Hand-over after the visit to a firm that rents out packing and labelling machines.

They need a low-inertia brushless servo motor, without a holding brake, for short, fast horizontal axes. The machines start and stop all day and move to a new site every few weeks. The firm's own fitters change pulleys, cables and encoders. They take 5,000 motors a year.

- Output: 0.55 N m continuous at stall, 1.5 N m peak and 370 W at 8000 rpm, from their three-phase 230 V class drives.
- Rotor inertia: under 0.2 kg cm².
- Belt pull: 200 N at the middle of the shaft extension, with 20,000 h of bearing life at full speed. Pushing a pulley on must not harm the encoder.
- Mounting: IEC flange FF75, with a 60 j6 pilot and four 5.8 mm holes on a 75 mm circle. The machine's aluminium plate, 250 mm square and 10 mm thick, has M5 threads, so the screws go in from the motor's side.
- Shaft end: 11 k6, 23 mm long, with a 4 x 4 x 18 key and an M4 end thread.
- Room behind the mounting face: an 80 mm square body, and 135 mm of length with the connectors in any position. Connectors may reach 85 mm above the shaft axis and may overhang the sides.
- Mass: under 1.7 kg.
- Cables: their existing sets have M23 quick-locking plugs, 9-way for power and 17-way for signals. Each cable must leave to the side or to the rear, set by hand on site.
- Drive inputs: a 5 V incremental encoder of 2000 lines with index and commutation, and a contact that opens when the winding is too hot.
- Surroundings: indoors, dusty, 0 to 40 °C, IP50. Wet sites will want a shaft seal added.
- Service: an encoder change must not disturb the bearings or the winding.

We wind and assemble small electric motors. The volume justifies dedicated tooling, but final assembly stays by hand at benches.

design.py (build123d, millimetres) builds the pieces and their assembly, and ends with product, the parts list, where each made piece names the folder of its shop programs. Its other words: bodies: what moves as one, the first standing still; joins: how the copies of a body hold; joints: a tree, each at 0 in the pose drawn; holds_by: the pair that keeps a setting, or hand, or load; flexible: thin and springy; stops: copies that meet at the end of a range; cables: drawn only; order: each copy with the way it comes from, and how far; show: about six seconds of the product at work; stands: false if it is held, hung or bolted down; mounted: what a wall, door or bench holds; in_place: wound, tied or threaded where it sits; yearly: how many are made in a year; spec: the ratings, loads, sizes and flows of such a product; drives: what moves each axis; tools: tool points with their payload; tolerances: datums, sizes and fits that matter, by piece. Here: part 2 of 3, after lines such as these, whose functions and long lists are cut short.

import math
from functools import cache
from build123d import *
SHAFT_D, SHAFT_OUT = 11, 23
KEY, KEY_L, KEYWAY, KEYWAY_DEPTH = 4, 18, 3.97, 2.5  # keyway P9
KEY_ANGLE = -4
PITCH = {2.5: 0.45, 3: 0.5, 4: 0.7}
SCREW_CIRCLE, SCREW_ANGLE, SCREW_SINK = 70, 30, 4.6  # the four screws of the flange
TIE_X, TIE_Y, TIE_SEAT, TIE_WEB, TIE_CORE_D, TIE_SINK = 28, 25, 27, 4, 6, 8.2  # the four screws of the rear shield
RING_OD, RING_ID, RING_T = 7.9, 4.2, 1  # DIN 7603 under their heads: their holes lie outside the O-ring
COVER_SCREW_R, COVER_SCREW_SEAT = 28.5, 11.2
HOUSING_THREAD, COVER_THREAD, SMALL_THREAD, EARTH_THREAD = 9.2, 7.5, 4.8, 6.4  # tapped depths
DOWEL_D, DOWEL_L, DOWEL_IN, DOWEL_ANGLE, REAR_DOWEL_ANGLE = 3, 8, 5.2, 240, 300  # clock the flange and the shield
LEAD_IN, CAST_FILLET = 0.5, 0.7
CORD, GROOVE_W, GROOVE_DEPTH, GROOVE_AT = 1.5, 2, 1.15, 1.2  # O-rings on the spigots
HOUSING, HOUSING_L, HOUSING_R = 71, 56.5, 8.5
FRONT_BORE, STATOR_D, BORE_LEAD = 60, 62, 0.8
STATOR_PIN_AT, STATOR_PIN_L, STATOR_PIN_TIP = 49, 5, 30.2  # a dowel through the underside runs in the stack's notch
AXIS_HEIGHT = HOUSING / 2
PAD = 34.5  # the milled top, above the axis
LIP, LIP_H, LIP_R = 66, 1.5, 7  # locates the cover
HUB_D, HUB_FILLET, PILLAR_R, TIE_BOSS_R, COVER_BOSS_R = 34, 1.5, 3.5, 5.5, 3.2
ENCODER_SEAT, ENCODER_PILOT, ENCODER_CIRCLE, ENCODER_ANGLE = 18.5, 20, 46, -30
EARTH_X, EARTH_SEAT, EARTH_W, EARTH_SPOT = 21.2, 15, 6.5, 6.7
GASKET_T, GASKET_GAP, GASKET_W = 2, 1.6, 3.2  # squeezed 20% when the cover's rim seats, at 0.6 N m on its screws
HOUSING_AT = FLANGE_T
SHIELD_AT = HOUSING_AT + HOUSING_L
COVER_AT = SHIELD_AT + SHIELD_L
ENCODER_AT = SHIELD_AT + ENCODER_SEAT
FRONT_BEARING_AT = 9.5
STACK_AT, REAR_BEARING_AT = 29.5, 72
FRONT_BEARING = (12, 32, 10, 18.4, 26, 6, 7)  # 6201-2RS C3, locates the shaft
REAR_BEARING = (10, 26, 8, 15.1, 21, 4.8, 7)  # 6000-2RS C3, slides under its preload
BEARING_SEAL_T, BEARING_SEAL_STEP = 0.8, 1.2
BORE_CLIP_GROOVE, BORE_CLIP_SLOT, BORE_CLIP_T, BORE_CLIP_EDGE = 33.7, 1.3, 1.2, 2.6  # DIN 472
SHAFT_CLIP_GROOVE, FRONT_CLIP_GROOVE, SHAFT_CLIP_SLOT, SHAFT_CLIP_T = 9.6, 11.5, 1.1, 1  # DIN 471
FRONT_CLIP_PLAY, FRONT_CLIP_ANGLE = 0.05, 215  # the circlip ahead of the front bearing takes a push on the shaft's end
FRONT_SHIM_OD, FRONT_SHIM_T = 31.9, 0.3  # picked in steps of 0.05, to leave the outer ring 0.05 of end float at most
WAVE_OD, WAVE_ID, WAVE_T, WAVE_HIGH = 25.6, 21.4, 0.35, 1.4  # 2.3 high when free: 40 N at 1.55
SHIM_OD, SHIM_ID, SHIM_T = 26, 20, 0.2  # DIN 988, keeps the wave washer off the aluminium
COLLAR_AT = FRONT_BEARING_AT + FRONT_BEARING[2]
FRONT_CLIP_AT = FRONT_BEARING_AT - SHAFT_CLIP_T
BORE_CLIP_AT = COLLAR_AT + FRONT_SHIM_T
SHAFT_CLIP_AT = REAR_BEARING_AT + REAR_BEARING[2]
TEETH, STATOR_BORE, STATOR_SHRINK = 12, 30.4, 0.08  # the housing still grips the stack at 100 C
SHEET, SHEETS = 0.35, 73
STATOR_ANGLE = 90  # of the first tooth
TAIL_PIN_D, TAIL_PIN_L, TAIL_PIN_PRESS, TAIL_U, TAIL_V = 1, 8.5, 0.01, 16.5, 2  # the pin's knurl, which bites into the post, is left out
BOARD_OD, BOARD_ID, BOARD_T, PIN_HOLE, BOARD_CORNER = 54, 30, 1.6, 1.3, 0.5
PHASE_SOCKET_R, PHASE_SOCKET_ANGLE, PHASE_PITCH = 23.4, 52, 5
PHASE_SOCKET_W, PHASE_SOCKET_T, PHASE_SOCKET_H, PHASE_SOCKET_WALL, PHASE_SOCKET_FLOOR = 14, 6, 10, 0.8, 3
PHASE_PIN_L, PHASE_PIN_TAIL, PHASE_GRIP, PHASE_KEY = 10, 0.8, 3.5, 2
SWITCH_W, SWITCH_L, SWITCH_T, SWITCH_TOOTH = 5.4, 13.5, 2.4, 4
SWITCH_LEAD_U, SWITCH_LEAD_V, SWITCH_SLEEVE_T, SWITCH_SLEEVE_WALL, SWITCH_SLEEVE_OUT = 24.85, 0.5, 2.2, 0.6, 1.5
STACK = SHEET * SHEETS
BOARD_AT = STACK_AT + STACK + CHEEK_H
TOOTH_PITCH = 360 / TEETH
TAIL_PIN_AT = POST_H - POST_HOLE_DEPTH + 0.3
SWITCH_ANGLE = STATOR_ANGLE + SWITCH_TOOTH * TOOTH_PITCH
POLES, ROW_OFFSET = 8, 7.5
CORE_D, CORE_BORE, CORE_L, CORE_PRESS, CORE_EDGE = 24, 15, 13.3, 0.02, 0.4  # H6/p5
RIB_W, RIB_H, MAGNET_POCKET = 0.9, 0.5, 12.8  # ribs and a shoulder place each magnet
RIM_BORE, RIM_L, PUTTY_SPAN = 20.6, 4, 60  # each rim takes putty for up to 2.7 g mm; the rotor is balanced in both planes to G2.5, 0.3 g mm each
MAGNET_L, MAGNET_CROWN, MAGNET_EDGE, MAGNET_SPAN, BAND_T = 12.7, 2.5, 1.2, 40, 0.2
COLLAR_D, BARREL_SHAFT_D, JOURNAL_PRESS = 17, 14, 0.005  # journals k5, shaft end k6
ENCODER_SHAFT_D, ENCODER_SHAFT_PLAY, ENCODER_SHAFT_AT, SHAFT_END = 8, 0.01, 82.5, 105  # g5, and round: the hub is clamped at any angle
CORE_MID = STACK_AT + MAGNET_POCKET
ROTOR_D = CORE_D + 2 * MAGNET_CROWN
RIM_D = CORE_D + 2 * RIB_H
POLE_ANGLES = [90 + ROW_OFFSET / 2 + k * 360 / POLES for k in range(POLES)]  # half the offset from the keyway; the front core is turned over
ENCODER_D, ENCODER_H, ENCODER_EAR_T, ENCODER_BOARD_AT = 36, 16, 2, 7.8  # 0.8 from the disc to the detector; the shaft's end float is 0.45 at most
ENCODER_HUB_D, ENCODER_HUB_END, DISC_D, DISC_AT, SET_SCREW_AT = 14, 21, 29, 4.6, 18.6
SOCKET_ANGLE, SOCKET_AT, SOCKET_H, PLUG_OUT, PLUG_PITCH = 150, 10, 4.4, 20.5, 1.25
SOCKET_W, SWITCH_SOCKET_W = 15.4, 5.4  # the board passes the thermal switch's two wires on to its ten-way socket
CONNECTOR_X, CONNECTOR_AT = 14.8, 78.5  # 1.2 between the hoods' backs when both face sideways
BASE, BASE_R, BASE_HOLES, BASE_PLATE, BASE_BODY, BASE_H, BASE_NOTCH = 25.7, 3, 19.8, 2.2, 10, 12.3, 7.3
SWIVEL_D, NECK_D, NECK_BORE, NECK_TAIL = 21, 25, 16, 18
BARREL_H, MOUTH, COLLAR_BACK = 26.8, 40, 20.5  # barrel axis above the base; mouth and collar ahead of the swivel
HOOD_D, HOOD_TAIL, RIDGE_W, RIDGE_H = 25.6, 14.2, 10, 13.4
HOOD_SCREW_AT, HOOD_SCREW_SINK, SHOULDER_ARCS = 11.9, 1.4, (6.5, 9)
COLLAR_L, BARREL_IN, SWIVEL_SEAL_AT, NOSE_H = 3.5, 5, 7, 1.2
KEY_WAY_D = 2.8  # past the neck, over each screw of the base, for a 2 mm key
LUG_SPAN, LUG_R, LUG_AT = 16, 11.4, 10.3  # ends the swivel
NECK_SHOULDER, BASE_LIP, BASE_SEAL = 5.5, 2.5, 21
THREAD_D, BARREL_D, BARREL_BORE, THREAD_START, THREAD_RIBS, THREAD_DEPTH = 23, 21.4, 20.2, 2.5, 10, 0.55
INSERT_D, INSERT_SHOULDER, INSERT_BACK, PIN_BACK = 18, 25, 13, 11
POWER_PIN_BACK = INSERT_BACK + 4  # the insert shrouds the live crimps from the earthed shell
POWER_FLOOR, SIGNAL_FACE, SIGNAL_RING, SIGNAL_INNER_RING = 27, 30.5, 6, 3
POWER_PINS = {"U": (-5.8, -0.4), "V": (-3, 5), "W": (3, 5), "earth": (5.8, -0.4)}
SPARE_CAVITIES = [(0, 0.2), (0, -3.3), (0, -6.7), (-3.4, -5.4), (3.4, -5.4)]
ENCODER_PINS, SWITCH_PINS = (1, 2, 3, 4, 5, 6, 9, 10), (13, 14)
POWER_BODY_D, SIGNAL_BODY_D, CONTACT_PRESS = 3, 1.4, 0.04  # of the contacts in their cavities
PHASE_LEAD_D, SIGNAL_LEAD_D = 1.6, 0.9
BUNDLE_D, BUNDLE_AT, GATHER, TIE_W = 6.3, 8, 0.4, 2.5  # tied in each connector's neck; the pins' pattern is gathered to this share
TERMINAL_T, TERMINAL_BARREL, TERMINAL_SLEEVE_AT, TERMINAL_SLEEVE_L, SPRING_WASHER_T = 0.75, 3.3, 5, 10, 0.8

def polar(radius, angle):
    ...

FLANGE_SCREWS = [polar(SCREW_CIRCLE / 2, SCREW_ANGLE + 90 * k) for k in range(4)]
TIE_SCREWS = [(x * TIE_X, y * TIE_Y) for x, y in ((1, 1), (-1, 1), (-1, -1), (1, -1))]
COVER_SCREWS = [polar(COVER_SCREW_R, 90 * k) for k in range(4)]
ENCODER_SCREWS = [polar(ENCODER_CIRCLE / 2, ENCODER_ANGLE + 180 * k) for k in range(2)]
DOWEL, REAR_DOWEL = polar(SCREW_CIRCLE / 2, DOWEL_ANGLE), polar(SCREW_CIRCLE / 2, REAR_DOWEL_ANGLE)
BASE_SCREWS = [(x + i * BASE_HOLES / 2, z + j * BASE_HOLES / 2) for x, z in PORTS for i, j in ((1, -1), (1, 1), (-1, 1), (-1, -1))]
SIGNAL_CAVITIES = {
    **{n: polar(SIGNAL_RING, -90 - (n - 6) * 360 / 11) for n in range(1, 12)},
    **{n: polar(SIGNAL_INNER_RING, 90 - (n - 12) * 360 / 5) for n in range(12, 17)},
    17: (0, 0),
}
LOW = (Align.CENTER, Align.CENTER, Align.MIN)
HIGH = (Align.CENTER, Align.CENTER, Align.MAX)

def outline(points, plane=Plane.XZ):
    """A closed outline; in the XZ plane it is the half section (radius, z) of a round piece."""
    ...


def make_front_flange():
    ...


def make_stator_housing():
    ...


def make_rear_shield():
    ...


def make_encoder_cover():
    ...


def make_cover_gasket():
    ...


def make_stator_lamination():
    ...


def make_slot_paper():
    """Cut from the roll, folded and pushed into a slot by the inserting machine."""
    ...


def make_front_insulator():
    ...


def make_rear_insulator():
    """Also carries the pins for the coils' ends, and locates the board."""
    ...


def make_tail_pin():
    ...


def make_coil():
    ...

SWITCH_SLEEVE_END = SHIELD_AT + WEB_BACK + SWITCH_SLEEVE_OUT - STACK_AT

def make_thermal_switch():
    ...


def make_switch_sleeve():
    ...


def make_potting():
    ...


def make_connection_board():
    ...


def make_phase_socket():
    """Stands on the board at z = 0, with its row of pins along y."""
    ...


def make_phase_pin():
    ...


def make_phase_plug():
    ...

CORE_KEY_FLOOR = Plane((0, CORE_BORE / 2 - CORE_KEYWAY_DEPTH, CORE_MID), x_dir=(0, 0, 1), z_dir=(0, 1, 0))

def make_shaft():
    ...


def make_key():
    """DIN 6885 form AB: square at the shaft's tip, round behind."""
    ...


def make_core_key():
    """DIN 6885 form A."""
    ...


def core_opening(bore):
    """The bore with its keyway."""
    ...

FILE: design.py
@cache
def core_outside():
    """Carries one row of magnets. It meets the other core at z = 0, and ends in the rim for the balancing putty."""
    with BuildPart() as core:
        with BuildSketch():
            Circle(CORE_D / 2)
            with PolarLocations(CORE_D / 2, POLES, POLE_ANGLES[0] + 180 / POLES):
                Rectangle(4 * RIB_H, RIB_W)
            Circle(RIM_D / 2, mode=Mode.INTERSECT)
        extrude(amount=MAGNET_POCKET)
        with Locations((0, 0, MAGNET_POCKET)):
            Cylinder(RIM_D / 2, CORE_L + RIM_L - MAGNET_POCKET, align=LOW)
        with Locations((0, 0, CORE_L)):
            Cylinder(RIM_BORE / 2, RIM_L, align=LOW, mode=Mode.SUBTRACT)
    return core.part


def make_rotor_core():
    r = CORE_BORE / 2
    with BuildPart() as core:
        add(core_outside())
        extrude(core_opening(CORE_BORE), amount=CORE_L, mode=Mode.SUBTRACT)
        revolve(outline([(0, 0), (r + CORE_EDGE, 0), (r, CORE_EDGE), (r, CORE_L - CORE_EDGE), (r + CORE_EDGE, CORE_L), (0, CORE_L)]), Axis.Z, mode=Mode.SUBTRACT)
    return core.part


def make_putty():  # how much and where differs with each rotor
    inner = COLLAR_D / 2 + 0.2
    with BuildPart() as putty:
        revolve(outline([(inner, CORE_L), (RIM_BORE / 2, CORE_L), (RIM_BORE / 2, CORE_L + RIM_L), (inner, CORE_L + RIM_L)]), Axis.Z, PUTTY_SPAN)
    return putty.part


def make_magnet():
    r, half = CORE_D / 2, MAGNET_SPAN / 2
    with BuildPart() as magnet:
        with BuildSketch():
            with BuildLine():
                under = ThreePointArc(polar(r, half), (r, 0), polar(r, -half))
                crown = ThreePointArc(polar(r + MAGNET_EDGE, -half), (r + MAGNET_CROWN, 0), polar(r + MAGNET_EDGE, half))
                Line(under @ 1, crown @ 0)
                Line(crown @ 1, under @ 0)
            make_face()
        extrude(amount=MAGNET_L, dir=(0, 0, 1))
    return magnet.part


def make_magnet_band():
    # The tape runs straight from crown to crown, and resin fills the hollows; it is drawn as a plain ring
    with BuildPart() as band:
        with BuildSketch():
            Circle(ROTOR_D / 2 + BAND_T)
            Circle(ROTOR_D / 2, mode=Mode.SUBTRACT)
        extrude(amount=2 * MAGNET_POCKET)
    return band.part


# ======================================================================== Bearings, rings and screws
def make_bearing_ring(bearing, outer):
    bore, outside, width, inner_land, outer_land, ball, balls = bearing
    small, large = (outer_land, outside) if outer else (bore, inner_land)
    with BuildPart() as ring:
        with BuildSketch():
            Circle(large / 2)
            Circle(small / 2, mode=Mode.SUBTRACT)
        extrude(amount=width)
        chamfer([e for e in ring.edges().filter_by(GeomType.CIRCLE) if abs(2 * e.radius - (outside if outer else bore)) < 0.01], 0.3)
        with Locations((0, 0, width / 2)):  # raceway
            Torus((bore + outside) / 4, ball / 2 + 0.02, mode=Mode.SUBTRACT)
        if not outer:  # steps on which the seals' lips run
            with BuildSketch(Plane.XY, Plane.XY.offset(width - BEARING_SEAL_STEP)):
                Circle(outer_land / 2)
                Circle((bore + inner_land) / 4, mode=Mode.SUBTRACT)
            extrude(amount=BEARING_SEAL_STEP, mode=Mode.SUBTRACT)
    return ring.part


def make_bearing_balls(bearing):
    bore, outside, width, inner_land, outer_land, ball, balls = bearing
    with BuildPart() as cage:
        with BuildSketch(Plane.XY.offset(width / 2 - 0.4)):
            Circle((bore + outside + ball) / 4 - 0.4)
            Circle((bore + outside - ball) / 4 + 0.4, mode=Mode.SUBTRACT)
        extrude(amount=0.8)
        with Locations((0, 0, width / 2)):
            with PolarLocations((bore + outside) / 4, balls):
                Sphere(ball / 2)
    return cage.part


def make_bearing_seal(bearing):
    bore, outside, width, inner_land, outer_land, ball, balls = bearing
    with BuildPart() as seal:
        with BuildSketch(Plane.XY.offset(0.2)):
            Circle(outer_land / 2)
            Circle((bore + inner_land) / 4 + 0.05, mode=Mode.SUBTRACT)
        extrude(amount=BEARING_SEAL_T)
    return seal.part


def make_bore_circlip():
    outer, lug, back, hole, gap = BORE_CLIP_GROOVE / 2, 5.4, 3.2, 2.5, 6.6
    reach, across = outer - lug + hole, gap / 2 + hole
    turn = math.asin(across / reach)
    with BuildPart() as ring:
        with BuildSketch() as flat:
            Circle(outer + back)
            with Locations((0, -0.2 * back)):
                Circle(outer - 0.8 * back, mode=Mode.SUBTRACT)
            with Locations(Location((0, 0, 0), (0, 0, math.degrees(turn)))):
                with Locations((-gap / 4, -outer)):
                    Rectangle(2 * hole + gap / 2, 2 * lug)
            mirror(about=Plane.YZ)
            Circle(outer, mode=Mode.INTERSECT)
            Rectangle(gap, 2 * outer, align=(Align.CENTER, Align.MAX), mode=Mode.SUBTRACT)
            fillet(flat.vertices(), 0.2 * back)
            with Locations(*[(side * across, -reach * math.cos(turn)) for side in (-1, 1)]):
                Circle(hole / 2, mode=Mode.SUBTRACT)
        extrude(amount=BORE_CLIP_T)
    return ring.part


def make_shaft_circlip(groove, hole, gap):
    inner, lug, back, wide = groove / 2, 3.3, 1.8, 2 * hole
    across = (gap + wide) / 2
    down = math.sqrt((inner + lug - hole) ** 2 - across**2)
    with BuildPart() as ring:
        with BuildSketch() as flat:
            with Locations((0, 0.2 * back)):
                Circle(inner + 0.8 * back)
            with Locations((-across, -0.6 * inner), (across, -0.6 * inner)):
                Rectangle(wide, inner + lug, align=(Align.CENTER, Align.MAX))
            Circle(inner + lug, mode=Mode.INTERSECT)
            Circle(inner, mode=Mode.SUBTRACT)
            Rectangle(gap, inner + 2 * lug, align=(Align.CENTER, Align.MAX), mode=Mode.SUBTRACT)
            fillet(flat.vertices(), 0.15 * back)
            with Locations((-across, -down), (across, -down)):
                Circle(hole / 2, mode=Mode.SUBTRACT)
        extrude(amount=SHAFT_CLIP_T)
    return ring.part


def make_wave_washer():
    wave = (WAVE_HIGH - WAVE_T) / 2
    rims = [Edge.make_spline([(*polar(d / 2, a), wave + wave * math.cos(math.radians(3 * a))) for a in range(0, 360, 10)], periodic=True) for d in (WAVE_ID, WAVE_OD)]
    with BuildPart() as washer:
        extrude(Face.make_surface_from_curves(*rims), amount=WAVE_T, dir=(0, 0, 1))
    return washer.part


def make_o_ring(bore, cord=CORD):
    with BuildPart() as ring:
        Torus((bore + cord) / 2, cord / 2)
    return ring.part


def make_dowel(length):
    with BuildPart() as dowel:
        Cylinder(DOWEL_D / 2, length, align=LOW)
        chamfer(dowel.edges().filter_by(GeomType.CIRCLE), 0.3)
    return dowel.part


def shank(d, length):
    return [(0, -length), (0.38 * d, -length), (d / 2, 0.12 * d - length), (d / 2, 0)]


def make_cap_screw(d, length):
    head, key = {2.5: (4.5, 2), 3: (5.5, 2.5), 4: (7, 3)}[d]
    with BuildPart() as screw:
        revolve(outline([*shank(d, length), (head / 2, 0), (head / 2, 0.9 * d), (0.45 * head, d), (0, d)]), Axis.Z)
        with BuildSketch(Plane.XY.offset(d)):
            RegularPolygon(key / 2, 6, major_radius=False)
        extrude(amount=-0.55 * d, mode=Mode.SUBTRACT)
    return screw.part


def make_flat_ring(outside, bore, thick):
    with BuildPart() as ring:
        with BuildSketch():
            Circle(outside / 2)
            Circle(bore / 2, mode=Mode.SUBTRACT)
        extrude(amount=thick)
    return ring.part


def make_spring_washer():
    """DIN 127 B for M3, pressed flat."""
    with BuildPart() as washer:
        add(make_flat_ring(6.2, 3.6, SPRING_WASHER_T))
        with Locations(Location((3.1, 0, SPRING_WASHER_T / 2), (30, 0, 0))):  # the slanting split
            Box(3.1, 0.25, 4 * SPRING_WASHER_T, mode=Mode.SUBTRACT)
    return washer.part


def make_set_screw():
    with BuildPart() as screw:
        revolve(outline([*shank(3, 3), (0, 0)]), Axis.Z)
        with BuildSketch():
            RegularPolygon(0.75, 6, major_radius=False)
        extrude(amount=-1.2, mode=Mode.SUBTRACT)
    return screw.part


def make_cable_tie():
    with BuildPart() as tie:
        add(make_flat_ring(BUNDLE_D + 2, BUNDLE_D, TIE_W))
        with Locations((0, BUNDLE_D / 2, TIE_W / 2)):  # head
            Box(5, 3.6, 4.7, align=(Align.CENTER, Align.MIN, Align.CENTER))
    return tie.part


def make_earth_terminal():
    with BuildPart() as terminal:
        with BuildSketch():
            Circle(5.7 / 2)
            Rectangle(TERMINAL_SLEEVE_AT - 0.2, 2.8, align=(Align.MIN, Align.CENTER))
            Circle(3.2 / 2, mode=Mode.SUBTRACT)
        extrude(amount=TERMINAL_T)
        with BuildSketch(Plane.YZ.offset(TERMINAL_SLEEVE_AT - 0.8)):
            with Locations((0, TERMINAL_BARREL / 2)):
                Circle(TERMINAL_BARREL / 2)
                Circle(TERMINAL_BARREL / 2 - TERMINAL_T, mode=Mode.SUBTRACT)
        extrude(amount=4.8)
    return terminal.part


def make_earth_terminal_sleeve():
    with BuildPart() as sleeve:
        with BuildSketch(Plane.YZ.offset(TERMINAL_SLEEVE_AT)):
            with Locations((0, TERMINAL_BARREL / 2)):
                Circle(TERMINAL_BARREL / 2 + 0.5)
                Circle(TERMINAL_BARREL / 2 + 0.03, mode=Mode.SUBTRACT)
        extrude(amount=TERMINAL_SLEEVE_L)
    return sleeve.part


# ======================================================================== Encoder: its ears lie along x
SOCKET_PLANE, SWITCH_SOCKET_PLANE = (Plane.XY.rotated((0, 0, angle)).offset(ENCODER_BOARD_AT + BOARD_T) for angle in (SOCKET_ANGLE, SWITCH_ANGLE - ENCODER_ANGLE))
SOCKETS = [(SOCKET_PLANE, SOCKET_W), (SWITCH_SOCKET_PLANE, SWITCH_SOCKET_W)]


def make_encoder_base():
    r, pilot = ENCODER_D / 2, ENCODER_PILOT / 2 - 0.01
    with BuildPart() as base:
        with BuildSketch():
            SlotCenterToCenter(ENCODER_CIRCLE, 2 * PILLAR_R)
            Circle(r - 1, mode=Mode.SUBTRACT)
            for ear in (0, 180):  # slots to trim the commutation angle, once the hub is clamped
                SlotArc(Edge.make_circle(ENCODER_CIRCLE / 2, start_angle=ear - 2, end_angle=ear + 2), 2.7, mode=Mode.SUBTRACT)
        extrude(amount=ENCODER_EAR_T)
        cup = [(pilot - 1.2, -1), (pilot - 0.3, -1), (pilot, -0.7), (pilot, 0), (r, 0), (r, ENCODER_BOARD_AT), (r - 2, ENCODER_BOARD_AT), (r - 2, ENCODER_EAR_T), (pilot - 1.2, ENCODER_EAR_T)]
        revolve(outline(cup), Axis.Z)
        with Locations((0, DISC_D / 2 - 2, ENCODER_EAR_T)):  # light source
            Cylinder(2, DISC_AT - ENCODER_EAR_T - 0.6, align=LOW)
    return base.part


def make_encoder_board():
    with BuildPart() as board:
        with BuildSketch(Plane.XY.offset(ENCODER_BOARD_AT)):
            Circle(ENCODER_D / 2 - 1)
            Circle(ENCODER_HUB_D / 2 + 0.75, mode=Mode.SUBTRACT)
        extrude(amount=BOARD_T)
        with Locations((0, DISC_D / 2 - 2, ENCODER_BOARD_AT)):
            Box(5, 4, 1.4, align=HIGH)
        with Locations(SOCKET_PLANE):
            with PolarLocations(12.2, 3, 150, 180):  # line drivers and regulator
                Box(4, 7, 1.5, align=LOW)
        for plane, width in SOCKETS:  # keyed
            with Locations(plane * Pos(SOCKET_AT, 0)):
                Box(5, width, SOCKET_H, align=(Align.MIN, Align.CENTER, Align.MIN))
                with Locations((1, 0, 0.6)):
                    Box(5, width - 1.6, SOCKET_H - 1.2, align=(Align.MIN, Align.CENTER, Align.MIN), mode=Mode.SUBTRACT)
                    Box(5, 2, SOCKET_H, align=(Align.MIN, Align.CENTER, Align.MIN), mode=Mode.SUBTRACT)
    return board.part


def make_signal_plug(plane, width):
    with BuildPart() as plug:
        with Locations(plane * Pos(SOCKET_AT + 1, 0, 0.6)):
            Box(PLUG_OUT - SOCKET_AT - 1, width - 1.6 + CONTACT_PRESS, SOCKET_H - 1.2, align=(Align.MIN, Align.CENTER, Align.MIN))
            Box(PLUG_OUT - SOCKET_AT - 3, 1.9, SOCKET_H - 0.6, align=(Align.MIN, Align.CENTER, Align.MIN))  # key and latch
    return plug.part


def make_encoder_cap():
    r, hole = ENCODER_D / 2, ENCODER_HUB_D / 2 + 0.75
    with BuildPart() as cap:
        revolve(outline([(r - 1, ENCODER_BOARD_AT), (r, ENCODER_BOARD_AT), (r, ENCODER_H - 0.5), (r - 0.5, ENCODER_H), (hole, ENCODER_H), (hole, ENCODER_H - 1), (r - 1, ENCODER_H - 1)]), Axis.Z)
        for plane, width in SOCKETS:  # windows for the plugs
            with Locations(plane * Pos(SOCKET_AT, 0)):
                Box(r, width + 0.4, SOCKET_H + 0.4, align=(Align.MIN, Align.CENTER, Align.MIN), mode=Mode.SUBTRACT)
    return cap.part


def make_encoder_hub():
    bore, r = ENCODER_SHAFT_D / 2, ENCODER_HUB_D / 2
    with BuildPart() as hub:
        revolve(outline([(bore, DISC_AT - 1.5), (bore + 0.5, DISC_AT - 2), (r + 2, DISC_AT - 2), (r + 2, DISC_AT), (r, DISC_AT), (r, ENCODER_HUB_END), (bore, ENCODER_HUB_END)]), Axis.Z)
        with Locations(Location((0, 0, SET_SCREW_AT), (-90, 0, 0))):
            Cylinder(1.5, r, align=LOW, mode=Mode.SUBTRACT)
    return hub.part


def make_encoder_disc():
    with BuildPart() as disc:
        with BuildSketch(Plane.XY.offset(DISC_AT)):
            Circle(DISC_D / 2)
            Circle(ENCODER_HUB_D / 2, mode=Mode.SUBTRACT)
        extrude(amount=1)
    return disc.part


# ======================================================================== Connectors
BARREL = Plane((0, 0, BARREL_H), x_dir=(1, 0, 0), z_dir=(0, -1, 0))  # looks out of the mouth, from the swivel axis
BARREL_AXIS = Axis(BARREL.origin, BARREL.z_dir)
BARREL_SECTION = Plane(BARREL.origin, x_dir=(1, 0, 0), z_dir=(0, 0, -1))


def barrel_section(points):
    """A half section (radius, distance ahead of the swivel axis) about the barrel's axis."""
    return outline(points, BARREL_SECTION)


def make_connector_base():
    r, tail = SWIVEL_D / 2, NECK_TAIL / 2
    with BuildPart() as base:
        with BuildSketch():
            RectangleRounded(BASE, BASE, BASE_R)
        extrude(amount=BASE_BODY)
        Cylinder(NECK_D / 2, BASE_H, align=LOW)
        with BuildSketch(Plane.XY.offset(BASE_BODY)):  # posts beside the collar
            with Locations((BASE / 2 - 1.5, 1.5 - BASE_NOTCH), (1.5 - BASE / 2, BASE_NOTCH - 1.5)):
                Rectangle(3, 3)
        extrude(amount=BASE_H - BASE_BODY)
        with BuildSketch(Plane.XY.offset(BASE_PLATE)):  # pockets for the screw heads
            with GridLocations(2 * BASE_NOTCH + 10, 2 * BASE_NOTCH + 10, 2, 2):
                RectangleRounded(10, 10, BASE_HOLES / 2 - BASE_NOTCH)
        extrude(amount=BASE_H, mode=Mode.SUBTRACT)
        with GridLocations(BASE_HOLES, BASE_HOLES, 2, 2):
            Cylinder(1.35, BASE_PLATE, align=LOW, mode=Mode.SUBTRACT)
        bore = [(0, 0), (tail + 0.8, 0), (tail + 0.8, 1.2), (tail + 0.05, 1.2), (tail + 0.05, BASE_LIP), (r, BASE_LIP), (r, BASE_H), (0, BASE_H)]
        revolve(outline(bore), Axis.Z, mode=Mode.SUBTRACT)
        with BuildSketch():  # O-ring groove
            Circle(BASE_SEAL / 2 + 1.75)
            Circle(BASE_SEAL / 2 - 0.25, mode=Mode.SUBTRACT)
        extrude(amount=GROOVE_DEPTH, mode=Mode.SUBTRACT)
        track = Plane.XZ.rotated((0, 0, -90 - LUG_SPAN / 2))  # half a turn for the lug
        revolve(outline([(r - 1, LUG_AT - 0.1), (LUG_R - 0.2, LUG_AT - 0.1), (LUG_R - 0.2, BASE_H), (r - 1, BASE_H)], track), Axis.Z, 180 + LUG_SPAN, mode=Mode.SUBTRACT)
    return base.part


def hood_section(ahead):
    """The round body with the ridge along its top."""
    with BuildSketch(BARREL.offset(ahead)) as section:
        Circle(HOOD_D / 2)
        foot = polar(HOOD_D / 2, 52)
        with BuildLine():
            Polyline((-RIDGE_W / 2, RIDGE_H - 0.4), (-foot[0], foot[1]), foot, (RIDGE_W / 2, RIDGE_H - 0.4))
            ThreePointArc((RIDGE_W / 2, RIDGE_H - 0.4), (0, RIDGE_H), (-RIDGE_W / 2, RIDGE_H - 0.4))
        make_face()
    return section.sketch


@cache
def elbow():
    """Hood and neck as one body."""
    r, top = HOOD_D / 2, BARREL_H + RIDGE_H
    with BuildPart() as body:
        extrude(hood_section(-HOOD_TAIL), amount=HOOD_TAIL + COLLAR_BACK)
        with BuildSketch(BARREL.offset(-HOOD_TAIL)):  # the shoulders broaden toward the back
            Polygon((-r, 0), (r, 0), (r - 1, 6.5), (RIDGE_W / 2, RIDGE_H - 0.4), (-RIDGE_W / 2, RIDGE_H - 0.4), (1 - r, 6.5), align=None)
        with BuildSketch(BARREL.offset(2)):
            Polygon((1 - r, 0), (r - 1, 0), (r - 3, 5), (RIDGE_W / 2 - 1, RIDGE_H - 2), (1 - RIDGE_W / 2, RIDGE_H - 2), (3 - r, 5), align=None)
        loft(ruled=True)
        with BuildSketch():  # round behind, so that it swivels past its neighbour
            Ellipse(r + 0.05, HOOD_TAIL)
            Rectangle(HOOD_D + 0.1, COLLAR_BACK, align=(Align.CENTER, Align.MAX))
        extrude(amount=top, mode=Mode.INTERSECT)
        with Locations((0, 0, BASE_H)):
            Cylinder(NECK_D / 2, BARREL_H - BASE_H, align=LOW)
        with BuildSketch(Plane.YZ) as pad:  # bosses over the latches on both flanks
            Polygon((-15, BARREL_H - 7), (-9, BARREL_H - 6.5), (-4.5, BARREL_H - 2.5), (-5, BARREL_H + 3), (-10.5, BARREL_H + 3), (-10.5, BARREL_H - 3), align=None)
            fillet(pad.vertices(), 0.8)
        extrude(amount=r + 0.2, both=True)
        with Locations(BARREL.offset(-NECK_BORE / 2)):  # ways for the leads
            Cylinder(INSERT_D / 2, NECK_BORE / 2 + COLLAR_BACK, align=LOW, mode=Mode.SUBTRACT)
        with Locations(BARREL.offset(COLLAR_BACK)):
            Cylinder(BARREL_D / 2, BARREL_IN, align=HIGH, mode=Mode.SUBTRACT)
        Cylinder(NECK_BORE / 2, BARREL_H, align=LOW, mode=Mode.SUBTRACT)
    return body.part


def elbow_seam():
    """All that lies under the seam, which sweeps up from the chin to the back of the ridge."""
    with BuildSketch(Plane.YZ) as under:
        with BuildLine():
            seam = Spline((-14.5, BASE_H + 1), (-7, BARREL_H - 6.5), (1, BARREL_H - 0.5), (6, BARREL_H + 5), (HOOD_TAIL + 1, BARREL_H + 9.5))
            Polyline(seam @ 1, (HOOD_TAIL + 1, 0), (-14.5, 0), seam @ 0)
        make_face()
    return under.sketch

def make_connector_neck():
    r, tail, bore, groove = SWIVEL_D / 2 - 0.05, NECK_TAIL / 2, NECK_BORE / 2, SWIVEL_D / 2 - GROOVE_DEPTH
    with BuildPart() as neck:
        add(elbow())
        extrude(elbow_seam(), amount=HOOD_D, both=True, mode=Mode.INTERSECT)
        with GridLocations(BASE_HOLES, BASE_HOLES, 2, 2):
            Cylinder(KEY_WAY_D / 2, BARREL_H + RIDGE_H, align=LOW, mode=Mode.SUBTRACT)
        stem = [  # with the swivel seal's groove, and the bead that is rolled out under the base's lip
            (bore, -1.5), (tail, -1.5), (tail, 0.2), (tail + 0.6, 0.4), (tail + 0.6, 1.15), (tail, 1.15), (tail, NECK_SHOULDER), (r, NECK_SHOULDER),
            (r, SWIVEL_SEAL_AT), (groove, SWIVEL_SEAL_AT), (groove, SWIVEL_SEAL_AT + GROOVE_W), (r, SWIVEL_SEAL_AT + GROOVE_W), (r, BASE_H), (bore, BASE_H),
        ]
        revolve(outline(stem), Axis.Z)
        lug = Plane.XZ.rotated((0, 0, -90 - LUG_SPAN / 2))
        revolve(outline([(r - 1, LUG_AT), (LUG_R - 0.3, LUG_AT), (LUG_R - 0.3, BASE_H), (r - 1, BASE_H)], lug), Axis.Z, LUG_SPAN)
    return neck.part


def make_connector_hood():
    top = BARREL_H + RIDGE_H
    with BuildPart() as hood:
        add(elbow())
        extrude(elbow_seam(), amount=HOOD_D, both=True, mode=Mode.SUBTRACT)
        for angle, end in ((50, 7), (39, 7), (24, 5)):  # grip flutes
            with BuildSketch(BARREL.offset(-end)):
                with Locations(*[Location(polar(HOOD_D / 2 + 1.15, a), a) for a in (angle, 180 - angle)]):
                    RectangleRounded(3, 1, 0.4)
            extrude(amount=COLLAR_BACK - 1.5 + end, mode=Mode.SUBTRACT)
        with BuildSketch(Plane.XY.offset(top - 0.6)):
            with Locations((0, 1.7)):  # ejector pad, in a shallow frame
                Circle(2.7)
                Circle(2.3, mode=Mode.SUBTRACT)
            with Locations((0, -1.7)):
                Rectangle(RIDGE_W + 2, 0.4)
            SlotArc(Edge.make_circle(7, Plane.XY.shift_origin((0, -0.8, 0)), start_angle=25, end_angle=155), 0.4)
            Polygon((0, -18), (1.7, -14.5), (-1.7, -14.5), align=None)  # arrow that the plug is lined up with
        extrude(amount=1, mode=Mode.SUBTRACT)
        with BuildSketch(Plane.YZ):  # the frame's two arcs run on down both shoulders
            for radius in SHOULDER_ARCS:
                SlotArc(Edge.make_circle(radius, Plane.XY.shift_origin((-3, top, 0)), start_angle=-math.degrees(math.asin(3.2 / radius)), end_angle=-3), 0.4)
        arcs = extrude(amount=HOOD_D, both=True, mode=Mode.PRIVATE)
        add(arcs - elbow().moved(Pos(0, 0, -0.4)), mode=Mode.SUBTRACT)
        with BuildSketch(Plane.XY.offset(top - HOOD_SCREW_SINK)):  # pocket of the screw that closes the elbow
            with Locations((0, HOOD_SCREW_AT + 2)):
                SlotCenterToCenter(4, 5, rotation=90)
        extrude(amount=2, mode=Mode.SUBTRACT)
    return hood.part


def make_hood_screw():
    # Only the head of the elbow's own screw is drawn
    with BuildPart() as screw:
        Cylinder(1.8, HOOD_SCREW_SINK - 0.2, align=LOW)
        fillet(screw.edges().group_by(Axis.Z)[-1], 0.5)
        with BuildSketch(Plane.XY.offset(0.3)):
            RegularPolygon(1.1, 6)
        extrude(amount=2, mode=Mode.SUBTRACT)
    return screw.part


def make_connector_barrel():
    r, crest, bore = BARREL_D / 2, THREAD_D / 2, BARREL_BORE / 2
    first, collar = MOUTH - THREAD_START, COLLAR_BACK + COLLAR_L
    last, root = first - THREAD_RIBS, crest - THREAD_DEPTH
    with BuildPart() as barrel:
        ribs = [(radius, last + k + along) for k in range(THREAD_RIBS) for radius, along in ((root, 0), (crest, 0.4), (crest, 0.6))]  # the thread, as one rib a millimetre
        revolve(barrel_section([(0, last), *ribs, (root, first), (0, first)]), BARREL_AXIS)
        with BuildSketch(BARREL.offset(last)):  # the gaps that let the plug's nut slide on
            with PolarLocations(crest, 4, 45):
                Rectangle(4, 4)
            with PolarLocations(crest, 2):
                Rectangle(4, 4.6)
        extrude(amount=THREAD_RIBS, mode=Mode.SUBTRACT)
        with BuildPart() as rim:
            extrude(hood_section(COLLAR_BACK), amount=collar - COLLAR_BACK)
            revolve(barrel_section([(0, COLLAR_BACK), (HOOD_D, COLLAR_BACK), (HOOD_D, COLLAR_BACK + 0.2), (RIDGE_H + 0.7, COLLAR_BACK + 0.3), (crest - 0.3, collar), (0, collar)]), BARREL_AXIS, mode=Mode.INTERSECT)
        tube = [(0, COLLAR_BACK - BARREL_IN), (r, COLLAR_BACK - BARREL_IN), (r, collar), (crest - 0.3, collar), (crest - 0.3, collar + 0.8), (r - 0.1, collar + 0.8), (r - 0.1, last - 1),
                (crest - 0.3, last - 1), (crest - 0.3, last - 0.4), (r, last - 0.4), (r, MOUTH - 0.2), (r - 0.2, MOUTH), (0, MOUTH)]
        revolve(barrel_section(tube), BARREL_AXIS)
        revolve(barrel_section([(0, COLLAR_BACK - BARREL_IN), (INSERT_D / 2, COLLAR_BACK - BARREL_IN), (INSERT_D / 2, INSERT_SHOULDER), (bore, INSERT_SHOULDER), (bore, MOUTH), (0, MOUTH)]), BARREL_AXIS, mode=Mode.SUBTRACT)
    return barrel.part


def make_friction_sleeve():
    with BuildPart() as sleeve:
        with BuildSketch(Plane.XY.offset(BASE_LIP)):
            Circle(SWIVEL_D / 2)
            Circle(NECK_TAIL / 2, mode=Mode.SUBTRACT)
        extrude(amount=NECK_SHOULDER - BASE_LIP)
    return sleeve.part


def insert_body(face):
    r = INSERT_D / 2
    return barrel_section([(0, INSERT_BACK), (r - LEAD_IN, INSERT_BACK), (r, INSERT_BACK + LEAD_IN), (r, INSERT_SHOULDER), (BARREL_BORE / 2, INSERT_SHOULDER), (BARREL_BORE / 2, face), (0, face)])


def make_power_insert():
    with BuildPart() as insert:
        revolve(insert_body(MOUTH), BARREL_AXIS)
        with BuildSketch(BARREL.offset(POWER_FLOOR)):  # shroud with five coding ribs
            Circle(INSERT_D / 2)
            for angle, width, reach in ((90, 4.2, 8.1), (25, 2.8, 8.4), (155, 2.8, 8.4), (-40, 4.2, 8.2), (220, 4.2, 8.2)):
                with Locations(Location(polar(reach + 1, angle), angle)):
                    Rectangle(2, width, mode=Mode.SUBTRACT)
        extrude(amount=MOUTH - POWER_FLOOR, mode=Mode.SUBTRACT)
        with Locations(BARREL.offset(POWER_FLOOR)):
            with Locations(*SPARE_CAVITIES):
                Cylinder(1.4, 6, align=LOW)
            with Locations(*POWER_PINS.values()):
                Cylinder(2.3, 1.5, align=LOW)
        with BuildSketch(BARREL.offset(INSERT_BACK)):
            with Locations(*SPARE_CAVITIES):
                Circle(0.7)
            with Locations(*POWER_PINS.values()):
                Circle((POWER_BODY_D - CONTACT_PRESS) / 2)
        extrude(amount=MOUTH, mode=Mode.SUBTRACT)
    return insert.part


def make_feedback_insert():
    with BuildPart() as insert:
        revolve(insert_body(SIGNAL_FACE - NOSE_H), BARREL_AXIS)
        with BuildSketch(BARREL.offset(SIGNAL_FACE - NOSE_H)):  # the nose, scalloped round the cavities
            Circle(SIGNAL_RING + 0.6)
            with Locations(*[SIGNAL_CAVITIES[n] for n in range(1, 12)]):
                Circle(1.6)
        extrude(amount=NOSE_H)
        with BuildSketch(BARREL.offset(INSERT_BACK)):
            with Locations(*SIGNAL_CAVITIES.values()):
                Circle((SIGNAL_BODY_D - CONTACT_PRESS) / 2)
        extrude(amount=MOUTH, mode=Mode.SUBTRACT)
    return insert.part


def make_feedback_seal():
    with BuildPart() as seal:
        with BuildSketch(BARREL.offset(SIGNAL_FACE - NOSE_H)):
            Circle(BARREL_BORE / 2 + 0.2)
            Circle(8.6, mode=Mode.SUBTRACT)
        extrude(amount=2)
        fillet(seal.edges().group_by(Axis.Y)[0], 0.5)
    return seal.part


def make_pin(d, body, back, shoulder, tip):
    """A turned crimp contact on the barrel's axis."""
    with BuildPart() as pin:
        revolve(barrel_section([(0, back), (body / 2, back), (body / 2, shoulder), (d / 2, shoulder + 0.8), (d / 2, tip), (0, tip)]), BARREL_AXIS)
        fillet(pin.edges().group_by(Axis.Y)[0], 0.4 * d)
    return pin.part


# ======================================================================== Places
MOTOR = Plane((0, 0, AXIS_HEIGHT), x_dir=(-1, 0, 0), z_dir=(0, 1, 0)).location
POWER, FEEDBACK = (Location((side * CONNECTOR_X, CONNECTOR_AT, AXIS_HEIGHT + PAD)) for side in (-1, 1))
TURNED_OVER = Location((0, 0, 0), (180, 0, 0))


def station(z, turn=0, at=(0, 0)):
    return MOTOR * Location((*at, z), (0, 0, turn))


def tooth(k):
    return station(STACK_AT, STATOR_ANGLE + k * TOOTH_PITCH)


ENCODER = station(ENCODER_AT, ENCODER_ANGLE)
PHASE_SOCKET = station(BOARD_AT + BOARD_T, PHASE_SOCKET_ANGLE) * Pos(PHASE_SOCKET_R, 0)
CORES = [station(CORE_MID, KEY_ANGLE) * Rot(0, turn, 0) for turn in (180, 0)]
MAGNET_PLACES = [core * Location((0, 0, MAGNET_POCKET - MAGNET_L), (0, 0, angle)) for core in CORES for angle in POLE_ANGLES]
EARTH = station(SHIELD_AT + EARTH_SEAT, 90, (EARTH_X, 0))

if __name__ == "__main__":
    lamination, paper, coil, tail_pin, phase_pin = make_stator_lamination(), make_slot_paper(), make_coil(), make_tail_pin(), make_phase_pin()
    core, magnet, putty, dowel = make_rotor_core(), make_magnet(), make_putty(), make_dowel(DOWEL_L)
    front_seal, rear_seal = make_bearing_seal(FRONT_BEARING), make_bearing_seal(REAR_BEARING)
    flange_screw, tie_screw, cover_screw, small_screw = make_cap_screw(4, 12), make_cap_screw(4, 35), make_cap_screw(3, 16), make_cap_screw(2.5, 6)
    base, neck, hood, hood_screw, barrel = make_connector_base(), make_connector_neck(), make_connector_hood(), make_hood_screw(), make_connector_barrel()
    sleeve, base_seal, swivel_seal = make_friction_sleeve(), make_o_ring(BASE_SEAL), make_o_ring(NECK_TAIL + 0.5)
    power_pin, signal_pin = make_pin(2, POWER_BODY_D, POWER_PIN_BACK, POWER_FLOOR + 2, MOUTH - 1), make_pin(1, SIGNAL_BODY_D, PIN_BACK, SIGNAL_FACE + 1, MOUTH - 3)
    sealing_ring, tie, connectors = make_flat_ring(RING_OD, RING_ID, RING_T), make_cable_tie(), (POWER, FEEDBACK)
    assembly = Compound(children=[
        station(HOUSING_AT) * make_stator_housing(),  # Stator housing-1
        station(0) * make_front_flange(),  # Front flange-1
        station(SHIELD_AT) * make_rear_shield(),  # Rear shield-1
        station(COVER_AT) * make_encoder_cover(),  # Encoder cover-1
        station(COVER_AT + LIP_H + (GASKET_GAP - GASKET_T) / 2) * make_cover_gasket(),  # Cover gasket-1
        station(HOUSING_AT + GROOVE_AT + GROOVE_W / 2) * make_o_ring(FRONT_BORE - 2 * CORD),  # Flange O-ring-1
        station(SHIELD_AT - GROOVE_AT - GROOVE_W / 2) * make_o_ring(STATOR_D - 2 * CORD),  # Shield O-ring-1
        *[place * dowel for place in (station(HOUSING_AT + DOWEL_IN - DOWEL_L, at=DOWEL), station(SHIELD_AT - DOWEL_IN, at=REAR_DOWEL))],  # Dowel
        station(STATOR_PIN_AT, at=(0, -STATOR_PIN_TIP)) * Rot(90, 0, 0) * make_dowel(STATOR_PIN_L),  # Stator pin-1
        *[station(SCREW_SINK, at=at) * TURNED_OVER * flange_screw for at in FLANGE_SCREWS],  # Flange screw, thread lock
        *[station(SHIELD_AT + TIE_SEAT + RING_T, at=at) * tie_screw for at in TIE_SCREWS],  # Shield screw, thread lock
        *[station(SHIELD_AT + TIE_SEAT, at=at) * sealing_ring for at in TIE_SCREWS],  # Sealing ring
        *[station(COVER_AT + COVER_SCREW_SEAT, at=at) * cover_screw for at in COVER_SCREWS],  # Cover screw, thread lock
        *[station(STACK_AT + k * SHEET, STATOR_ANGLE) * lamination for k in range(SHEETS)],  # Stator lamination
        *[tooth(k + 0.5) * paper for k in range(TEETH)],  # Slot paper
        tooth(0) * TURNED_OVER * make_front_insulator(),  # Front insulator-1
        tooth(0) * Pos(0, 0, STACK) * make_rear_insulator(),  # Rear insulator-1
        *[tooth(k) * Pos(TAIL_U, hand * TAIL_V, STACK + TAIL_PIN_AT) * tail_pin for k in range(TEETH) for hand in (1, -1)],  # Terminal pin
        *[tooth(k) * coil for k in range(TEETH)],  # Stator coil
        tooth(SWITCH_TOOTH) * make_thermal_switch(),  # Thermal switch-1
        tooth(SWITCH_TOOTH) * make_switch_sleeve(),  # Thermal switch sleeve-1
        tooth(0) * make_potting(),  # Stator potting-1
        station(BOARD_AT, STATOR_ANGLE) * make_connection_board(),  # Connection board-1
        PHASE_SOCKET * make_phase_socket(),  # Phase socket-1
        *[PHASE_SOCKET * Pos(0, k * PHASE_PITCH, -BOARD_T - PHASE_PIN_TAIL) * phase_pin for k in (1, 0, -1)],  # Phase socket pin
        PHASE_SOCKET * make_phase_plug(),  # Phase plug-1
        station(0, KEY_ANGLE) * make_shaft(),  # Shaft-1
        station(-SHAFT_OUT, KEY_ANGLE) * Pos(0, SHAFT_D / 2 - KEYWAY_DEPTH) * make_key(),  # Key-1
        station(0, KEY_ANGLE) * CORE_KEY_FLOOR.location * make_core_key(),  # Core key-1
        *[place * core for place in CORES],  # Rotor core
        *[place * magnet for place in MAGNET_PLACES],  # Rotor magnet
        *[place * putty for place in CORES],  # Balancing putty
        station(STACK_AT) * make_magnet_band(),  # Magnet band-1
        station(FRONT_BEARING_AT) * make_bearing_ring(FRONT_BEARING, True),  # Front bearing outer ring-1
        station(FRONT_BEARING_AT) * make_bearing_ring(FRONT_BEARING, False),  # Front bearing inner ring-1
        station(FRONT_BEARING_AT) * make_bearing_balls(FRONT_BEARING),  # Front bearing balls-1
        *[place * front_seal for place in (station(FRONT_BEARING_AT), station(COLLAR_AT) * TURNED_OVER)],  # Front bearing seal
        station(FRONT_CLIP_AT, FRONT_CLIP_ANGLE) * make_shaft_circlip(FRONT_CLIP_GROOVE, 1.7, 3.3),  # Front shaft circlip-1
        station(COLLAR_AT) * make_flat_ring(FRONT_SHIM_OD, FRONT_BEARING[4], FRONT_SHIM_T),  # Front shim-1
        station(BORE_CLIP_AT) * make_bore_circlip(),  # Bore circlip-1
        station(REAR_BEARING_AT) * make_bearing_ring(REAR_BEARING, True),  # Rear bearing outer ring-1
        station(REAR_BEARING_AT) * make_bearing_ring(REAR_BEARING, False),  # Rear bearing inner ring-1
        station(REAR_BEARING_AT) * make_bearing_balls(REAR_BEARING),  # Rear bearing balls-1
        *[place * rear_seal for place in (station(REAR_BEARING_AT), station(SHAFT_CLIP_AT) * TURNED_OVER)],  # Rear bearing seal
        station(SHAFT_CLIP_AT) * make_shaft_circlip(SHAFT_CLIP_GROOVE, 1.5, 2.4),  # Shaft circlip-1
        station(SHAFT_CLIP_AT) * make_wave_washer(),  # Wave washer-1
        station(SHAFT_CLIP_AT + WAVE_HIGH) * make_flat_ring(SHIM_OD, SHIM_ID, SHIM_T),  # Shim-1
        ENCODER * make_encoder_base(),  # Encoder base-1
        ENCODER * make_encoder_board(),  # Encoder board-1
        ENCODER * make_encoder_cap(),  # Encoder cap-1
        ENCODER * make_signal_plug(*SOCKETS[0]),  # Encoder plug-1
        ENCODER * make_signal_plug(*SOCKETS[1]),  # Switch plug-1
        station(ENCODER_AT, KEY_ANGLE) * make_encoder_hub(),  # Encoder hub-1
        station(ENCODER_AT, KEY_ANGLE) * make_encoder_disc(),  # Encoder disc-1
        station(ENCODER_AT + SET_SCREW_AT, KEY_ANGLE) * Location((0, (ENCODER_SHAFT_D - ENCODER_SHAFT_PLAY) / 2 + 3, 0), (-90, 0, 0)) * make_set_screw(),  # Hub set screw, thread lock-1
        *[station(ENCODER_AT + ENCODER_EAR_T, at=at) * small_screw for at in ENCODER_SCREWS],  # Encoder screw, thread lock
        EARTH * make_earth_terminal(),  # Earth terminal-1
        EARTH * make_earth_terminal_sleeve(),  # Earth terminal sleeve-1
        EARTH * Pos(0, 0, TERMINAL_T) * make_spring_washer(),  # Earth spring washer-1
        EARTH * Pos(0, 0, TERMINAL_T + SPRING_WASHER_T) * make_cap_screw(3, 6),  # Earth screw-1
        *[place * Pos(0, 0, BUNDLE_AT) * tie for place in connectors],  # Cable tie
        *[place * base for place in (POWER * Rot(0, 0, 180), FEEDBACK)],  # Connector base
        *[place * Pos(0, 0, GROOVE_DEPTH / 2) * base_seal for place in connectors],  # Connector base seal
        *[place * neck for place in connectors],  # Connector neck
        *[place * sleeve for place in connectors],  # Swivel friction sleeve
        *[place * Pos(0, 0, SWIVEL_SEAL_AT + GROOVE_W / 2) * swivel_seal for place in connectors],  # Swivel seal
        *[place * hood for place in connectors],  # Connector hood
        *[place * Pos(0, HOOD_SCREW_AT, BARREL_H + RIDGE_H - HOOD_SCREW_SINK) * hood_screw for place in connectors],  # Hood screw
        *[place * barrel for place in connectors],  # Connector barrel
        POWER * make_power_insert(),  # Power insert-1
        *[POWER * Pos(x, 0, z) * power_pin for x, z in POWER_PINS.values()],  # Power pin
        FEEDBACK * make_feedback_insert(),  # Feedback insert-1
        FEEDBACK * make_feedback_seal(),  # Feedback seal-1
        *[FEEDBACK * Pos(SIGNAL_CAVITIES[n][0], 0, SIGNAL_CAVITIES[n][1]) * signal_pin for n in ENCODER_PINS + SWITCH_PINS],  # Signal pin
        *[Location((-x, SHIELD_AT + z, AXIS_HEIGHT + PAD + BASE_PLATE)) * small_screw for x, z in BASE_SCREWS],  # Connector screw, thread lock
    ])


# ======================================================================== Leads
SHAFT_WAY, UP, FORWARD = [0, 1, 0], [0, 0, 1], [0, -1, 0]


def world(place, x, y, z):
    return [round(v, 3) for v in (place * Pos(x, y, z)).position]


def heading(place, x, y, z):
    return [round(b - a, 3) for a, b in zip(world(place, 0, 0, 0), world(place, x, y, z))]


def lead(d, colour, start, connector, pin):
    """A wire that goes on from its first points up the middle of a swivel, where it can twist, and forward to its pin."""
    place, body, straight = {"power": (POWER, "power elbow", [PIN_BACK, POWER_PIN_BACK]), "feedback": (FEEDBACK, "feedback elbow", [PIN_BACK])}[connector]
    x, z = pin
    return {"d": d, "finish": f"{colour} plastic", "through": [
        *[["stator", *point] for point in start],
        ["stator", world(place, GATHER * x, GATHER * z, BUNDLE_AT), UP],
        [body, world(place, GATHER * x, GATHER * z, BARREL_H + z - 10), UP],
        *[[body, world(place, x, -ahead, BARREL_H + z), FORWARD] for ahead in straight],
    ]}


def phase_lead(phase, name, colour):
    """From the plug it bends up toward the port."""
    leaves = world(PHASE_SOCKET, 0, (1 - phase) * PHASE_PITCH, PHASE_SOCKET_H + PHASE_GRIP)
    bend = 3 * PHASE_LEAD_D + 0.2
    return lead(PHASE_LEAD_D, colour, [[leaves, SHAFT_WAY], [[leaves[0], leaves[1] + bend, leaves[2] + bend], UP]], "power", POWER_PINS[name])


def switch_lead(hand):
    """From the sleeve's end to the plug on the encoder, in a bow that lets the plug come out."""
    socket, across = ENCODER * SWITCH_SOCKET_PLANE.location, hand * PLUG_PITCH / 2
    return {"d": SIGNAL_LEAD_D, "finish": "white plastic", "through": [
        ["stator", world(tooth(SWITCH_TOOTH), SWITCH_LEAD_U, hand * SWITCH_LEAD_V, SWITCH_SLEEVE_END), SHAFT_WAY],
        ["stator", world(socket, PLUG_OUT + 8, across, SOCKET_H / 2 - 8), SHAFT_WAY],
        ["stator", world(socket, PLUG_OUT, across, SOCKET_H / 2), heading(socket, -1, 0, 0)],
    ]}


def encoder_lead(k, pin, colour):
    socket, across = ENCODER * SOCKET_PLANE.location, (k - (len(ENCODER_PINS + SWITCH_PINS) - 1) / 2) * PLUG_PITCH
    start = [[world(socket, PLUG_OUT, across, SOCKET_H / 2), heading(socket, 1, 0, 0)], [world(socket, PLUG_OUT + 3.5, across, SOCKET_H / 2 - 3.5), FORWARD]]
    return lead(SIGNAL_LEAD_D, colour, start, "feedback", SIGNAL_CAVITIES[pin])


def earth_lead():
    start = [[world(EARTH, TERMINAL_SLEEVE_AT + 4, 0, TERMINAL_BARREL / 2), UP], [world(EARTH, TERMINAL_SLEEVE_AT + TERMINAL_SLEEVE_L + 1, 0, TERMINAL_BARREL / 2), UP]]
    return lead(PHASE_LEAD_D, "green-yellow", start, "power", POWER_PINS["earth"])


# ======================================================================== The product
def copies(piece, last, first=1):
    return [f"{piece}-{n}" for n in range(first, last + 1)]


def tapped(size, start, way, depth):
    return {"male": False, "d": size, "pitch": PITCH[size], "from": list(start), "to": [a + b * depth for a, b in zip(start, way)]}


def put(names, way, travel):
    return {"put": names if isinstance(names, list) else [names], "from": way, "travel": travel}


def neck_copies(n):
    return [f"{piece}-{n}" for piece in ("Connector neck", "Swivel friction sleeve", "Swivel seal")]


def hood_copies(n):
    return [f"{piece}-{n}" for piece in ("Connector hood", "Hood screw", "Connector barrel")]


def base_steps(n):
    """A connector's base with its open neck. Each screw is fed in under the neck's edge, and driven from above."""
    screws = copies("Connector screw, thread lock", 4 * n, 4 * n - 3)
    return [put([f"Connector base-{n}", f"Connector base seal-{n}", *neck_copies(n)], UP, 45),
            {"put": screws[::3], "path": [[0, 0, 6.5], [0, -12, 0]]}, {"put": screws[1:3], "path": [[0, 0, 6.5], [0, 12, 0]]}]


def harness_steps(name, n, contacts):
    """A hood with its insert, leads and plug is built and tested aside; the plug is let down through the neck, and the hood closes on it."""
    return [{"group": name, "steps": [put(hood_copies(n), UP, 10), put(contacts, FORWARD, 32)]}, put(f"@{name}", UP, 35)]


def plug_step(name, plane):
    return {"put": [name], "path": [heading(ENCODER * plane.location, 7.5, 0, 0), [0, 15, 0]]}


def bearing_copies(end):
    return [f"{end} bearing outer ring-1", f"{end} bearing inner ring-1", f"{end} bearing balls-1", *copies(f"{end} bearing seal", 2)]


def bearing_pieces(end, name, grams):
    return {
        f"{end} bearing outer ring": {"bought": name, "material": "bearing steel 100Cr6", "finish": "bright steel", "grams": grams[0]},
        f"{end} bearing inner ring": {"bought": name, "material": "bearing steel 100Cr6", "finish": "bright steel", "grams": grams[1]},
        f"{end} bearing balls": {"bought": name, "material": "bearing steel 100Cr6", "finish": "bright steel", "grams": grams[2]},
        f"{end} bearing seal": {"bought": name, "material": "rubber FKM", "finish": "#9a3a22 rubber", "grams": grams[3]},
    }


BLACK = "#1c1c1e paint"
RECEPTACLE = "M23 rotatable angled receptacle housing, quick-locking, 180 degree friction swivel"
POWER_INSERT = "M23 power insert, 9-way, with 4 crimp pins of 2 mm, 630 V 20 A"
SIGNAL_INSERT = "M23 signal insert, 17-way, with seal and 10 crimp pins of 1 mm, 125 V 3.6 A"
ENCODER_UNIT = "optical incremental encoder 36 mm, bore 8, 2000 lines, index and commutation, line drivers, 5 V 0.2 A, with a socket for the motor's thermal switch"
THERMAL_SWITCH = "winding thermal switch 13.5 x 5.4 x 2.4, normally closed, 150 C, 250 V 2 A, in a two-layer cap and lead sleeve, reinforced insulation 4 kV"
PHASE_HEADER = "keyed board socket, 3-way, 5 mm pitch, 150 C, 400 V 12 A"
TERMINAL = "crimp ring terminal M3, red, 0.5-1.5 mm2"
LAMINATIONS, MAGNETS, COILS = copies("Stator lamination", SHEETS), copies("Rotor magnet", 2 * POLES), copies("Stator coil", TEETH)
TAIL_PINS, PHASE_PINS, ROTOR_CORES, PUTTY = copies("Terminal pin", 2 * TEETH), copies("Phase socket pin", 3), copies("Rotor core", 2), copies("Balancing putty", 2)
INSULATORS, PAPERS = ["Front insulator-1", "Rear insulator-1"], copies("Slot paper", TEETH)
POWER_CONTACTS = ["Power insert-1", *copies("Power pin", len(POWER_PINS))]
SIGNAL_CONTACTS = ["Feedback insert-1", "Feedback seal-1", *copies("Signal pin", len(ENCODER_PINS + SWITCH_PINS))]

product = {
    "name": "Low-inertia brushless servo motor",
    "yearly": 5000,
    "pieces": {
        "Stator housing": {"folder": "stator_housing", "material": "aluminium 6063-T6", "finish": BLACK, "threads": [
            *[tapped(4, (x, y, 0), (0, 0, 1), HOUSING_THREAD) for x, y in FLANGE_SCREWS],
            *[tapped(4, (x, y, HOUSING_L), (0, 0, -1), HOUSING_THREAD) for x, y in TIE_SCREWS]]},
        "Front flange": {"folder": "front_flange", "material": "aluminium A380", "finish": "bright aluminium"},
        "Rear shield": {"folder": "rear_shield", "material": "aluminium A380", "finish": BLACK},
        "Encoder cover": {"folder": "encoder_cover", "material": "aluminium A380", "finish": BLACK},
        "Cover gasket": {"folder": "cover_gasket", "material": "rubber NBR", "finish": "black rubber"},
        "Stator lamination": {"folder": "stator_lamination", "material": "electrical steel M270-35A", "finish": "steel"},
        "Front insulator": {"folder": "front_insulator", "material": "PPS-GF40", "finish": "#d9d2bd plastic"},
        "Rear insulator": {"folder": "rear_insulator", "material": "PPS-GF40", "finish": "#d9d2bd plastic"},
        "Connection board": {"folder": "connection_board", "material": "FR4", "finish": "green"},
        "Shaft": {"folder": "shaft", "material": "alloy steel 42CrMo4", "finish": "bright steel"},
        "Rotor core": {"folder": "rotor_core", "material": "sintered steel", "finish": "steel"},
        "Stator coil": {"bought": "enamelled copper winding wire 0.45 mm, class 200, 57 turns", "material": "copper", "finish": "copper", "grams": 6},
        "Slot paper": {"bought": "aramid insulating paper 0.18 mm, class 220, from a slit roll", "material": "aramid paper", "finish": "#e8dfc4 plastic", "grams": 0.16, "flexible": True},
        "Stator potting": {"bought": "epoxy potting resin, class H", "material": "epoxy resin", "finish": "clear", "grams": 34},
        "Terminal pin": {"bought": "coil former terminal pin 1 x 8.5, with knurled shank, tinned bronze", "material": "phosphor bronze", "finish": "tin", "grams": 0.06},
        "Thermal switch": {"bought": THERMAL_SWITCH, "material": "bimetal in an insulating case", "finish": "#b5762a plastic", "grams": 0.5},
        "Thermal switch sleeve": {"bought": THERMAL_SWITCH, "material": "polyester and aramid laminate", "finish": "white plastic", "grams": 0.2},
        "Phase socket": {"bought": PHASE_HEADER, "material": "PPS-GF40", "finish": "black plastic", "grams": 0.7},
        "Phase socket pin": {"bought": PHASE_HEADER, "material": "brass, tinned", "finish": "tin", "grams": 0.07},
        "Phase plug": {"bought": "keyed crimp plug, 3-way, 5 mm pitch, with latch, 150 C, 400 V 12 A", "material": "PPS-GF40", "finish": "white plastic", "grams": 1.2},
        "Rotor magnet": {"bought": "neodymium arc magnet N42UH, R12 x 2.5 x 12.7, 40 degrees", "material": "neodymium", "finish": "nickel", "grams": 1.8},
        "Balancing putty": {"bought": "epoxy balancing putty, class H", "material": "epoxy resin", "finish": "grey plastic", "grams": 0.15},
        "Magnet band": {"bought": "glass-fibre banding tape in epoxy resin, 0.2 mm", "material": "glass fibre", "finish": "clear", "grams": 0.9},
        **bearing_pieces("Front", "deep groove ball bearing 6201-2RS C3, 12 x 32 x 10", (19, 11, 6.6, 0.4)),
        **bearing_pieces("Rear", "deep groove ball bearing 6000-2RS C3, 10 x 26 x 8", (10, 5.5, 3.3, 0.2)),
        "Bore circlip": {"bought": "bore circlip DIN 472 32 x 1.2, groove 33.7 x 1.3", "material": "spring steel", "finish": "blackened spring steel", "grams": 2.3},
        "Shaft circlip": {"bought": "shaft circlip DIN 471 10 x 1, groove 9.6 x 1.1", "material": "spring steel", "finish": "blackened spring steel", "grams": 0.43},
        "Front shaft circlip": {"bought": "shaft circlip DIN 471 12 x 1, groove 11.5 x 1.1", "material": "spring steel", "finish": "blackened spring steel", "grams": 0.5},
        "Front shim": {"bought": "bearing shim ring 26 x 32 x 0.3, steel", "material": "spring steel", "finish": "bright steel", "grams": 0.63},
        "Wave washer": {"bought": "wave spring washer for bearing 6000, 25.6 x 21.4 x 0.35, three waves, free height 2.3, 40 N", "material": "spring steel", "finish": "bright steel", "grams": 0.43, "flexible": True},
        "Shim": {"bought": "shim ring 20 x 26 x 0.2, steel, DIN 988", "material": "spring steel", "finish": "bright steel", "grams": 0.34},
        "Key": {"bought": "parallel key DIN6885 AB 4 x 4 x 18, steel C45", "material": "steel C45", "finish": "steel", "grams": 2.2},
        "Core key": {"bought": "parallel key DIN6885 A 3 x 3 x 25, steel C45", "material": "steel C45", "finish": "steel", "grams": 1.7},
        "Flange O-ring": {"bought": "ORING 57x1.5", "material": "rubber NBR"},

        "Shield O-ring": {"bought": "ORING 59x1.5", "material": "rubber NBR"},
        "Dowel": {"bought": "ISO2338 3x8"},
        "Stator pin": {"bought": "ISO2338 3x5"},
        "Flange screw, thread lock": {"bought": "ISO4762 M4x12", "finish": "zinc steel"},
        "Shield screw, thread lock": {"bought": "ISO4762 M4x35", "finish": "zinc steel"},
        "Cover screw, thread lock": {"bought": "ISO4762 M3x16", "finish": "blackened steel"},
        "Connector screw, thread lock": {"bought": "ISO4762 M2.5x6", "finish": "blackened steel"},
        "Encoder screw, thread lock": {"bought": "ISO4762 M2.5x6", "finish": "blackened steel"},
        "Earth screw": {"bought": "ISO4762 M3x6", "finish": "zinc steel"},
        "Earth spring washer": {"bought": "spring lock washer M3, DIN 127 B, 3.1 x 6.2 x 0.8", "material": "zinc steel", "finish": "zinc steel", "grams": 0.11},
        "Sealing ring": {"bought": "flat sealing ring DIN 7603 4 x 8 x 1, copper, for M4", "material": "copper", "finish": "copper", "grams": 0.31},
        "Hub set screw, thread lock": {"bought": "ISO4026 M3x3"},
        "Earth terminal": {"bought": TERMINAL, "material": "copper, tinned", "finish": "tin", "grams": 0.42},
        "Earth terminal sleeve": {"bought": TERMINAL, "material": "nylon", "finish": "red plastic", "grams": 0.08},
        "Cable tie": {"bought": "cable tie 2.5 x 100, heat-stabilised nylon, 80 N", "material": "PA66", "finish": "white plastic", "grams": 0.1},
        "Encoder base": {"bought": ENCODER_UNIT, "material": "PPS-GF40", "finish": "black plastic", "grams": 5},
        "Encoder board": {"bought": ENCODER_UNIT, "material": "FR4", "finish": "green", "grams": 3.5},
        "Encoder cap": {"bought": ENCODER_UNIT, "material": "PPS-GF40", "finish": "black plastic", "grams": 2.6},
        "Encoder hub": {"bought": ENCODER_UNIT, "material": "aluminium", "finish": "aluminium", "grams": 5.6,
                        "threads": [tapped(3, (0, ENCODER_HUB_D / 2, SET_SCREW_AT), (0, -1, 0), (ENCODER_HUB_D - ENCODER_SHAFT_D) / 2)]},
